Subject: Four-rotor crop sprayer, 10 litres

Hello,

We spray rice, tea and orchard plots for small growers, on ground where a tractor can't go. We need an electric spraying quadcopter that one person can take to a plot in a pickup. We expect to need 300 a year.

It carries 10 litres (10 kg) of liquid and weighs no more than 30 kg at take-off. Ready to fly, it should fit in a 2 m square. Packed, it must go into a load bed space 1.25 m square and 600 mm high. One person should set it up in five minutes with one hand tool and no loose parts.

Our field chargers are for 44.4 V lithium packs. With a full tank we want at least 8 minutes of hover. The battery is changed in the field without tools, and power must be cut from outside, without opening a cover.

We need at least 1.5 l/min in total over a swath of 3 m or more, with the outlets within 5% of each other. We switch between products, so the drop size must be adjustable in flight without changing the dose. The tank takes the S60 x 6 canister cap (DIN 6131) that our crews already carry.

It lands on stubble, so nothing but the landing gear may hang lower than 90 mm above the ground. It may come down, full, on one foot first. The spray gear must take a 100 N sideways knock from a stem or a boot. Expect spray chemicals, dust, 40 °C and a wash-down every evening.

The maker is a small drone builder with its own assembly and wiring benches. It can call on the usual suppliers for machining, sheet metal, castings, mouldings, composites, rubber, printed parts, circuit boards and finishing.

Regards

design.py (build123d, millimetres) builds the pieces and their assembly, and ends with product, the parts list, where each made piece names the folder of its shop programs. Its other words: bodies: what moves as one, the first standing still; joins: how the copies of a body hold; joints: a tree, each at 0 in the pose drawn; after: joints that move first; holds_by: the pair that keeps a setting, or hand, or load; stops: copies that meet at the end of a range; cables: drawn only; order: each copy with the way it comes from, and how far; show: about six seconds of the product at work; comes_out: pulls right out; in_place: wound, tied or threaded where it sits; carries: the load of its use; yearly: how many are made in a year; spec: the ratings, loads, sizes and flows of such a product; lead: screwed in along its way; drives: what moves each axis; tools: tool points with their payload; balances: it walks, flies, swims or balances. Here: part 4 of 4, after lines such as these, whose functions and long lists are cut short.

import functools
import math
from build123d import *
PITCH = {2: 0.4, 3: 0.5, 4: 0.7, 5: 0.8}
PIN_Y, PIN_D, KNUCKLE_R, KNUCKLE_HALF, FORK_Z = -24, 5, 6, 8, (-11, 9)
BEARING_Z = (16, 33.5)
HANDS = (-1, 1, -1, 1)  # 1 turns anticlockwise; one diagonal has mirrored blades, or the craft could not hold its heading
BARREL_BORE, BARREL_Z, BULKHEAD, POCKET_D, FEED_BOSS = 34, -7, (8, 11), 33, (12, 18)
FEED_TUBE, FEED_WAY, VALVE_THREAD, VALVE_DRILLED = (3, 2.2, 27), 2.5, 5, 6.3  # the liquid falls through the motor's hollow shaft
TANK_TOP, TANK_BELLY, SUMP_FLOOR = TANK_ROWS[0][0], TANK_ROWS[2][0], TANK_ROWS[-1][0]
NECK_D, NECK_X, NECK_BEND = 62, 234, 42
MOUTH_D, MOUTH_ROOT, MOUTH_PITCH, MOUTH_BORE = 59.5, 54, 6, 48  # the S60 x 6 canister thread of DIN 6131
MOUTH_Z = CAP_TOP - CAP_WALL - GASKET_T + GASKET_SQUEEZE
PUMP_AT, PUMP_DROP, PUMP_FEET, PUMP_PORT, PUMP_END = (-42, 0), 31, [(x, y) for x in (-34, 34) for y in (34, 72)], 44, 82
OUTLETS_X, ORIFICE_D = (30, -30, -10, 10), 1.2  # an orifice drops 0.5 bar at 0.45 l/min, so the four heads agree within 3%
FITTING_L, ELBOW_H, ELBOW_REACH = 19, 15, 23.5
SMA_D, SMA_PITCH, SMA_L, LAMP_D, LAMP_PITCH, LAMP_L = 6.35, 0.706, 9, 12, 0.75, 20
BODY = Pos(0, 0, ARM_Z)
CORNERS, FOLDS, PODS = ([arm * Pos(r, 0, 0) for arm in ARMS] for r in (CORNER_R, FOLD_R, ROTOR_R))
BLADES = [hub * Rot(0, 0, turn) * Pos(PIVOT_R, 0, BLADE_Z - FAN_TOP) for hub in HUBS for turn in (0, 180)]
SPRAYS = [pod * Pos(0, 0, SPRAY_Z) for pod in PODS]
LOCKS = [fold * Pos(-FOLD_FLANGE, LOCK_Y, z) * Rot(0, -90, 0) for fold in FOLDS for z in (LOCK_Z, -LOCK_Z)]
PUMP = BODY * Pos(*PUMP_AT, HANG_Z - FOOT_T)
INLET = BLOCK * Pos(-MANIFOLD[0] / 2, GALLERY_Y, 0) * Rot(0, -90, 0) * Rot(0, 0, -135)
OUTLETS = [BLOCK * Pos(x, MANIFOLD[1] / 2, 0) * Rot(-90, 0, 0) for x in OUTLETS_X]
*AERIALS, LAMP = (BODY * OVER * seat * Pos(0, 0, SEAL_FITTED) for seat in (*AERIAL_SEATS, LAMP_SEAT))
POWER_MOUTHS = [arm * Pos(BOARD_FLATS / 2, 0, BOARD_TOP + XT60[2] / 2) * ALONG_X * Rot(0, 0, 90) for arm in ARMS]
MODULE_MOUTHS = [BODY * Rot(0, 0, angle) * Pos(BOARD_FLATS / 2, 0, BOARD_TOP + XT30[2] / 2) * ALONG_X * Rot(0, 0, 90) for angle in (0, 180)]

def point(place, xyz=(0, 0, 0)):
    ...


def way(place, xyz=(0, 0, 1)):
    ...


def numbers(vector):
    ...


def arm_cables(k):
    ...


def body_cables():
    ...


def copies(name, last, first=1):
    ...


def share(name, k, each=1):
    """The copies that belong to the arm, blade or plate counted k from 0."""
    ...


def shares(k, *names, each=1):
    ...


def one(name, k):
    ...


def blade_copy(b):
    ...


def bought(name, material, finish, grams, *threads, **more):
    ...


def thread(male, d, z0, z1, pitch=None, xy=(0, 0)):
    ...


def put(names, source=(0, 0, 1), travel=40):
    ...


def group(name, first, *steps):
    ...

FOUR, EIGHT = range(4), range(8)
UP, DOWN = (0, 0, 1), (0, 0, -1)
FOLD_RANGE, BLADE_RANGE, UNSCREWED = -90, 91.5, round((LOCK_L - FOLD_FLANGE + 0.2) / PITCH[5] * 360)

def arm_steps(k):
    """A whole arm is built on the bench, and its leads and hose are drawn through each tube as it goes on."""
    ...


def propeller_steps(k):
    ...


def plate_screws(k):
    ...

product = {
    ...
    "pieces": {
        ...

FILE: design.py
        "Lamp seal": bought("sealing washer 12 x 15 x 1, EPDM", "rubber EPDM", "black rubber", 0.08),
        "Aerial nut": bought("SMA bulkhead nut 1/4-36", "brass", "brass", 0.4, thread(False, SMA_D, 0, 2, SMA_PITCH)),
        "Status lamp": bought("panel lamp with buzzer, 12 mm, three-colour LED, 5 V", "PC", "black plastic", 5, thread(True, LAMP_D, 0, -LAMP_L, LAMP_PITCH)),
        "Lamp nut": bought("panel nut M12 x 0.75", "pa6", "black plastic", 0.2, thread(False, LAMP_D, 0, 2.5, LAMP_PITCH)),
        "Satellite receiver": bought("satellite receiver with compass, 5 V", "ABS", "black plastic", 25),
    },
    "bodies": {
        "frame": ["Lower plate-1"],
        **{f"arm {k + 1}": [*shares(k, "Outer fold", "Arm tube", "Blade strap", "Pod base", "Pinch screw", "Pod cover", "Speed controller", "Atomizer driver", "Motor base", "Stator", "Bearing spacer", "Phase grommet",
                                    "Rod sleeve", "Drop rod", "Rod screw", "Rod bush", "Atomizer lid", "Atomizer barrel", "Check valve", "Feed tube", "Atomizer flange", "Atomizer motor"),
                            *shares(k, "Fold bush", "Fold washer", "Lock insert", "Pod rivet", "Bearing outer ring", "Rod ring", "Atomizer screw", each=2), one("Fold rivet", 2 * k + 1),
                            *shares(k, "Cover screw", "Phase plug", each=3), *share("Motor screw", k, 4)] for k in FOUR},
        **{f"rotor {k + 1}": [*shares(k, "Motor shaft", "Motor bell", "Magnet ring", "Fan cap", "Wave spring", "Circlip", "Hub", "Hub bar"),
                              *shares(k, "Bearing inner ring", "Long hub screw", "Short hub screw", "Blade bush", "Blade damper", "Pivot screw", each=2), *share("Blade washer", k, 4)] for k in FOUR},
        **{f"blade {b + 1}": [blade_copy(b), *shares(b, "Blade tang", "Blade eye")] for b in EIGHT},
        **{f"cone {k + 1}": [*shares(k, "Atomizer cone", "Atomizer rotor"), *share("Cone screw", k, 3)] for k in FOUR},
        **{f"lock screw {b + 1}": [one("Lock screw", b)] for b in EIGHT},
        "pump rotor": ["Pump rotor-1"],
        "cap": ["Filler cap-1", "Cap gasket-1"],
    },
    # Every screw in a tapped metal thread that has no lock nut or spring washer is set with medium threadlocker, but for the thumb screws; it is not listed
    # The pins by which the sockets are soldered into the board are left undrawn
    "joins": [
        *[[copy, host, "press"] for host, fitted in (
            ("Lower plate-1", shares(0, "Floor standoff", "Board standoff", "Module nut", "Tank spacer", each=4)), ("Upper plate-1", copies("Deck standoff", 8) + copies("Deck nut", 6)),
            ("Canopy-1", copies("Screw ferrule", 4)), ("Tank-1", ["Float switch-1"]), ("Main socket-1", ["Main plug-1"]), ("Controller socket-1", ["Controller plug-1"])) for copy in fitted],
        *[[one(a, k), one(b, k), how] for k in FOUR for a, b, how in (
            ("Root tube", "Corner fitting", "glue"), ("Root tube", "Tube support", "glue"), ("Root tube", "Inner fold", "glue"), ("Leg", "Corner fitting", "glue"), ("Foot plug", "Leg", "press"),
            ("Arm tube", "Outer fold", "glue"), ("Pod base", "Arm tube", "clamp"), ("Speed controller", "Pod cover", "glue"), ("Atomizer driver", "Pod cover", "glue"),
            ("Stator", "Motor base", "glue"), ("Magnet ring", "Motor bell", "glue"), ("Motor shaft", "Motor bell", "press"), ("Fan cap", "Motor bell", "glue"),
            ("Rod sleeve", "Pod cover", "press"), ("Atomizer lid", "Drop rod", "glue"), ("Feed tube", "Atomizer barrel", "press"), ("Atomizer flange", "Atomizer barrel", "glue"),
            ("Phase grommet", "Pod base", "snap"), ("Rod bush", "Pod cover", "snap"), ("Bracket nut", "Tank bracket", "press"),
            ("Power plug", "Power socket", "press"), ("Signal plug", "Signal socket", "press"))],
        *[[one(a, b), one(host, b // 2), "press"] for b in EIGHT for a, host in (
            ("Fold bush", "Outer fold"), ("Lock insert", "Outer fold"), ("Bearing outer ring", "Motor base"), ("Tube pin", ("Tube support", "Corner fitting")[b % 2]))],
        *[[one("Fold washer", b), one("Outer fold", b // 2), "glue"] for b in EIGHT],
        *[join for b in EIGHT for join in ([blade_copy(b), one("Blade tang", b), "overmould"], [one("Blade eye", b), one("Blade tang", b), "press"])],
        *[[copy, one("Speed controller", k), "press"] for k in FOUR for copy in share("Phase plug", k, 3)],
        *[[one("Module plug", k), one("Module socket", k), "press"] for k in (0, 1)],
        *[[copy, "Distribution board-1", "solder"] for copy in (*shares(0, "Power socket", "Signal socket", "Arm fuse", each=4), *shares(0, "Module socket", "Terminal", each=2), "Controller socket-1")],
        *[[copy, "Tank-1", "weld"] for copy in (*copies("Tank nut", 17), "Outlet boss-1")],
        *[[copy, "Lower shell-1", "snap"] for copy in copies("Floor grommet", 6)], ["Plate grommet-1", "Upper plate-1", "snap"],
        ["Damping pad-1", "Distribution board-1", "glue"], ["Flight controller-1", "Damping pad-1", "glue"], ["Radio receiver-1", "Lower plate-1", "glue"],
        *[[copy, "Battery tray-1", "glue"] for copy in ("Battery pad-1", *copies("End pad", 2))],
        *[[copy, "Battery-1", "tie"] for copy in copies("Battery strap", 2)],
        *[[one("Blade strap", k), one("Arm tube", k), "tie"] for k in FOUR],
    ],

    "joints": [
        *[{"name": f"fold {k + 1}", "type": "hinge", "on": "frame", "moves": f"arm {k + 1}", "at": numbers(point(FOLDS[k], (0, PIN_Y, 0))), "axis": UP, "range": [FOLD_RANGE, 0],
           "after": {f"lock {2 * k + j}": UNSCREWED for j in (1, 2)}, "holds_by": [one("Fold washer", 2 * k), one("Inner fold", k)]} for k in FOUR],
        *[{"name": f"lock {b + 1}", "type": "screw", "on": f"arm {b // 2 + 1}", "moves": f"lock screw {b + 1}", "at": numbers(point(LOCKS[b])), "axis": numbers(way(LOCKS[b])),
           "pitch": PITCH[5], "range": [0, UNSCREWED], "comes_out": True} for b in EIGHT],  # off its thread in the outer ear, a screw stays captive in the inner ear
        *[{"name": f"rotor {k + 1}", "type": "hinge", "on": f"arm {k + 1}", "moves": f"rotor {k + 1}", "at": numbers(point(PODS[k], (0, 0, BEARING_Z[1]))), "axis": UP} for k in FOUR],
        *[{"name": f"blade {b + 1}", "type": "hinge", "on": f"rotor {b // 2 + 1}", "moves": f"blade {b + 1}", "at": numbers(point(BLADES[b])), "axis": UP,
           "range": [-BLADE_RANGE, BLADE_RANGE], "holds_by": [one("Blade washer", 2 * b + 1), blade_copy(b)]} for b in EIGHT],
        *[{"name": f"atomizer {k + 1}", "type": "hinge", "on": f"arm {k + 1}", "moves": f"cone {k + 1}", "at": numbers(point(SPRAYS[k])), "axis": UP} for k in FOUR],
        {"name": "pump", "type": "hinge", "on": "frame", "moves": "pump rotor", "at": numbers(point(PUMP, (0, PUMP_END / 2, -PUMP_DROP))), "axis": [0, 1, 0]},
        {"name": "filler", "type": "screw", "on": "frame", "moves": "cap", "at": numbers(point(BODY, (NECK_X, 0, MOUTH_Z))), "axis": UP, "pitch": MOUTH_PITCH, "range": [0, 1080], "comes_out": True},
    ],
    "stops": [
        *[{"joint": f"fold {k + 1}", "at": end, "between": shares(k, "Outer fold", "Inner fold")} for k in FOUR for end in (FOLD_RANGE, 0)],
        *[{"joint": f"blade {b + 1}", "at": end, "between": [blade_copy(b), one("Hub", b // 2)]} for b in EIGHT for end in (-BLADE_RANGE, BLADE_RANGE)],
    ],
    # Loaded hover takes 67 N and 2.55 N m a rotor at about 3,000 rpm; full thrust is 132 N with 5 N m at 4,400 rpm. The motor gives 0.087 N m an ampere.
    "drives": [
        *[{"joint": f"rotor {k + 1}", "by": shares(k, "Stator", "Magnet ring"), "rated": 3, "peak": 5.2, "speed": 26400} for k in FOUR],
        *[{"joint": f"atomizer {k + 1}", "by": shares(k, "Atomizer motor", "Atomizer rotor"), "rated": 0.03, "peak": 0.05, "speed": 84000} for k in FOUR],
        {"joint": "pump", "by": ["Pump-1", "Pump rotor-1"], "rated": 0.1, "peak": 0.2, "speed": 18000},
    ],
    "tools": [{"on": "Tank-1", "at": numbers(point(BODY, (0, 0, TANK_BELLY))), "payload_kg": 10}],
    "carries": [{"on": ["Tank-1"], "newtons": 100}],
    # Supply rails
    #   44.4 V, 82 A in loaded hover and 235 A for seconds: battery, main plug (the isolator, outside at the rear), 8 AWG pair, terminals, distribution board
    #   5 V, 3 A: power module, fed from the board through a 5 A fuse and an XT30 pair
    # Loads
    #   Rotor motor, 4:     speed controller 60 A in its pod; 80 A fuse on the board, XT60 and 12 AWG pair through the arm; three phase leads on bullet plugs up to the stator
    #   Atomizer motor, 4:  fused driver 2 A in its pod, fed through the speed controller; three-core lead down the rod; 0.45 l/min a head at 14,000 rpm, 1.1 at 6,500
    #   Both throttles:     flight controller, flat lead to the board, three-core signal cable through the arm
    #   Pump:               pump driver 5 A, fed from the board through a 5 A fuse and an XT30 pair; three-core lead behind the tank
    #   Flow meter:         5 V input of the pump driver; lead behind the tank
    #   Float switch, radio receiver, satellite receiver, status lamp, pump driver: inputs and outputs of the flight controller, one lead each
    #   Aerials, 2:         radio receiver; a coaxial lead each
    #   Stop:               the radio's kill switch disarms all drivers; there are no brakes or encoders
    # The small leads end in plugs on their modules, which are left undrawn
    # Liquid: sump, strainer, 12 mm hose, pump, 8 mm hose, flow meter, manifold, orifices, 6 mm hoses through arms and rods, a check valve in each atomizer; no joint lies in the body
    "cables": [*body_cables(), *[cable for k in FOUR for cable in arm_cables(k)]],
    "order": [
        {"put": ["Lower plate-1"]},
        put(copies("Floor standoff", 4), UP, 15), put(shares(0, "Board standoff", "Module nut", "Tank spacer", each=4), DOWN, 15),
        *[step for k in FOUR for step in arm_steps(k)],
        put(copies("Spacer", 8), UP, 10), put(plate_screws(0), DOWN, 20),
        group("board", "Distribution board-1", put([*shares(0, "Power socket", "Signal socket", "Arm fuse", each=4), *shares(0, "Module socket", "Terminal", each=2), "Controller socket-1"], UP, 15),
              put("Damping pad-1", UP, 20), put("Flight controller-1", UP, 20)),
        put("@board"), put(copies("Board screw", 4), UP, 30),
        put(["Power module-1", "Pump driver-1", "Radio receiver-1"]), put(copies("Module screw", 4)),
        *[put(one("Power plug", k), way(POWER_MOUTHS[k]), 12) for k in FOUR], *[put(one("Module plug", k), way(MODULE_MOUTHS[k]), 10) for k in (0, 1)],
        put([*copies("Signal plug", 4), "Controller plug-1"], UP, 15),
        group("floor", "Lower shell-1", put(copies("Floor grommet", 6), UP, 10)), put(copies("Floor sleeve", 4), DOWN, 15), put("@floor", DOWN, 60), put(copies("Floor screw", 4), DOWN, 15),
        put([*copies("Aerial seal", 2), "Lamp seal-1"], way(LAMP), 10), put([*copies("Aerial", 2), "Status lamp-1"], way(LAMP), 25), put([*copies("Aerial nut", 2), "Lamp nut-1"], -way(LAMP), 22),
        *[group(f"bracket {k + 1}", one("Tank bracket", k), put(one("Bracket nut", k), DOWN, 10)) for k in FOUR],
        group("manifold", "Manifold-1", put(copies("Orifice fitting", 4), (0, 1, 0), 15), put("Inlet elbow-1", (-1, 0, 0), 15)),
        group("tank", "Tank-1", put(copies("Tank nut", 9), UP, 20), put([*copies("Tank nut", 17, 10), "Outlet boss-1"], DOWN, 20), put("Tank outlet-1", DOWN, 45), put("Float switch-1", UP, 160),
              put([f"@bracket {k + 1}" for k in FOUR], UP, 15), put(copies("Bracket screw", 8), UP, 20), put("Lead clip-1", UP, 15), put("Clip screw-1", UP, 20),
              put(["Pump-1", "Pump rotor-1", *copies("Pump foot", 4)], DOWN, 30), put(copies("Foot sleeve", 4), DOWN, 15), put(["Flow meter-1", "@manifold"], DOWN, 30),
              put([*copies("Pump screw", 4), *shares(0, "Meter screw", "Manifold screw", each=2)], DOWN, 30)),
        put("@tank", DOWN, 60), put(copies("Tank screw", 4), UP, 50),
        # The straps lie open under the tray from the bench on, and are closed over the battery.
        group("deck", "Upper plate-1", put(copies("Deck standoff", 8) + copies("Deck nut", 6), DOWN, 15), put("Plate grommet-1", UP, 10),
              put("Main socket-1", DOWN, 15), put(copies("Socket screw", 2), UP, 15), put("Battery tray-1", UP, 15), put(copies("Tray screw", 4), UP, 15), put("Battery pad-1", UP, 20),
              put(copies("End pad", 2), UP, 15)),
        put("@deck"), put(plate_screws(1), UP, 20), put(copies("Deck sleeve", 8), UP, 15), put("Upper shell-1", UP, 50), put(copies("Deck screw", 4), UP, 15),
        put(copies("Aerial post", 2), UP, 15), put("Satellite receiver-1", UP, 15), put(copies("Aerial screw", 2), UP, 15),
        *[step for k in FOUR for step in propeller_steps(k)],
        put("Battery-1", UP, 80), {"put": copies("Battery strap", 2), "in_place": "tied"},
        group("canopy", "Canopy-1", *[put(shares(k, "Screw ferrule", "Thumb screw"), UP, 15) for k in FOUR]), put("@canopy", UP, 90),
        group("cap", "Filler cap-1", put("Cap gasket-1", DOWN, 20)), {**put("@cap", UP, 20), "lead": MOUTH_PITCH, "at": numbers(point(BODY, (NECK_X, 0, MOUTH_Z)))},
        put("Main plug-1", (0, 1, 0), 30),
    ],
    "show": [
        {"move": {f"lock {b + 1}": UNSCREWED for b in EIGHT}, "seconds": 0.4},
        {"move": {**{f"fold {k + 1}": FOLD_RANGE for k in FOUR}, **{f"blade {b + 1}": 85 * (-1) ** b for b in EIGHT}}, "seconds": 1.2},
        {"move": {**{f"fold {k + 1}": 0 for k in FOUR}, **{f"blade {b + 1}": 0 for b in EIGHT}}, "seconds": 1.2},
        {"move": {f"lock {b + 1}": 0 for b in EIGHT}, "seconds": 0.4},
        {"move": {f"rotor {k + 1}": 360 * HANDS[k] for k in FOUR}, "seconds": 1, "steady": True},
        {"move": {**{f"rotor {k + 1}": 2160 * HANDS[k] for k in FOUR}, **{f"atomizer {k + 1}": 3600 for k in FOUR}, "pump": 1800}, "seconds": 2.5, "steady": True},
    ],
    "spec": {
        "grams": 15000, "volts": 44.4, "watts": 3600,
        "loads": [*[{"on": one("Hub", k), "newtons": 132, "way": UP} for k in FOUR], {"on": "Atomizer barrel-1", "newtons": 100, "way": [1, 0, 0]},
                  *[{"on": one("Blade tang", b), "newtons": 4400, "way": numbers(way(BLADES[b], (1, 0, 0)))} for b in (0, 1)]],
        "flows": [*[{"of": "water", "bar": 4, "bore": ORIFICE_D, "in": numbers(point(INLET, (ELBOW_REACH - 2, 0, ELBOW_H))), "out": numbers(point(place, (0, 0, FITTING_L - 2)))} for place in OUTLETS],
                  {"of": "water", "bar": 1, "bore": 2, "in": numbers(point(SPRAYS[0], (0, 0, FEED_BOSS[1] + FITTING_L - 2))), "out": numbers(point(SPRAYS[0], (0, 0, BULKHEAD[1] - FEED_TUBE[2] + 1)))}],
    },
}
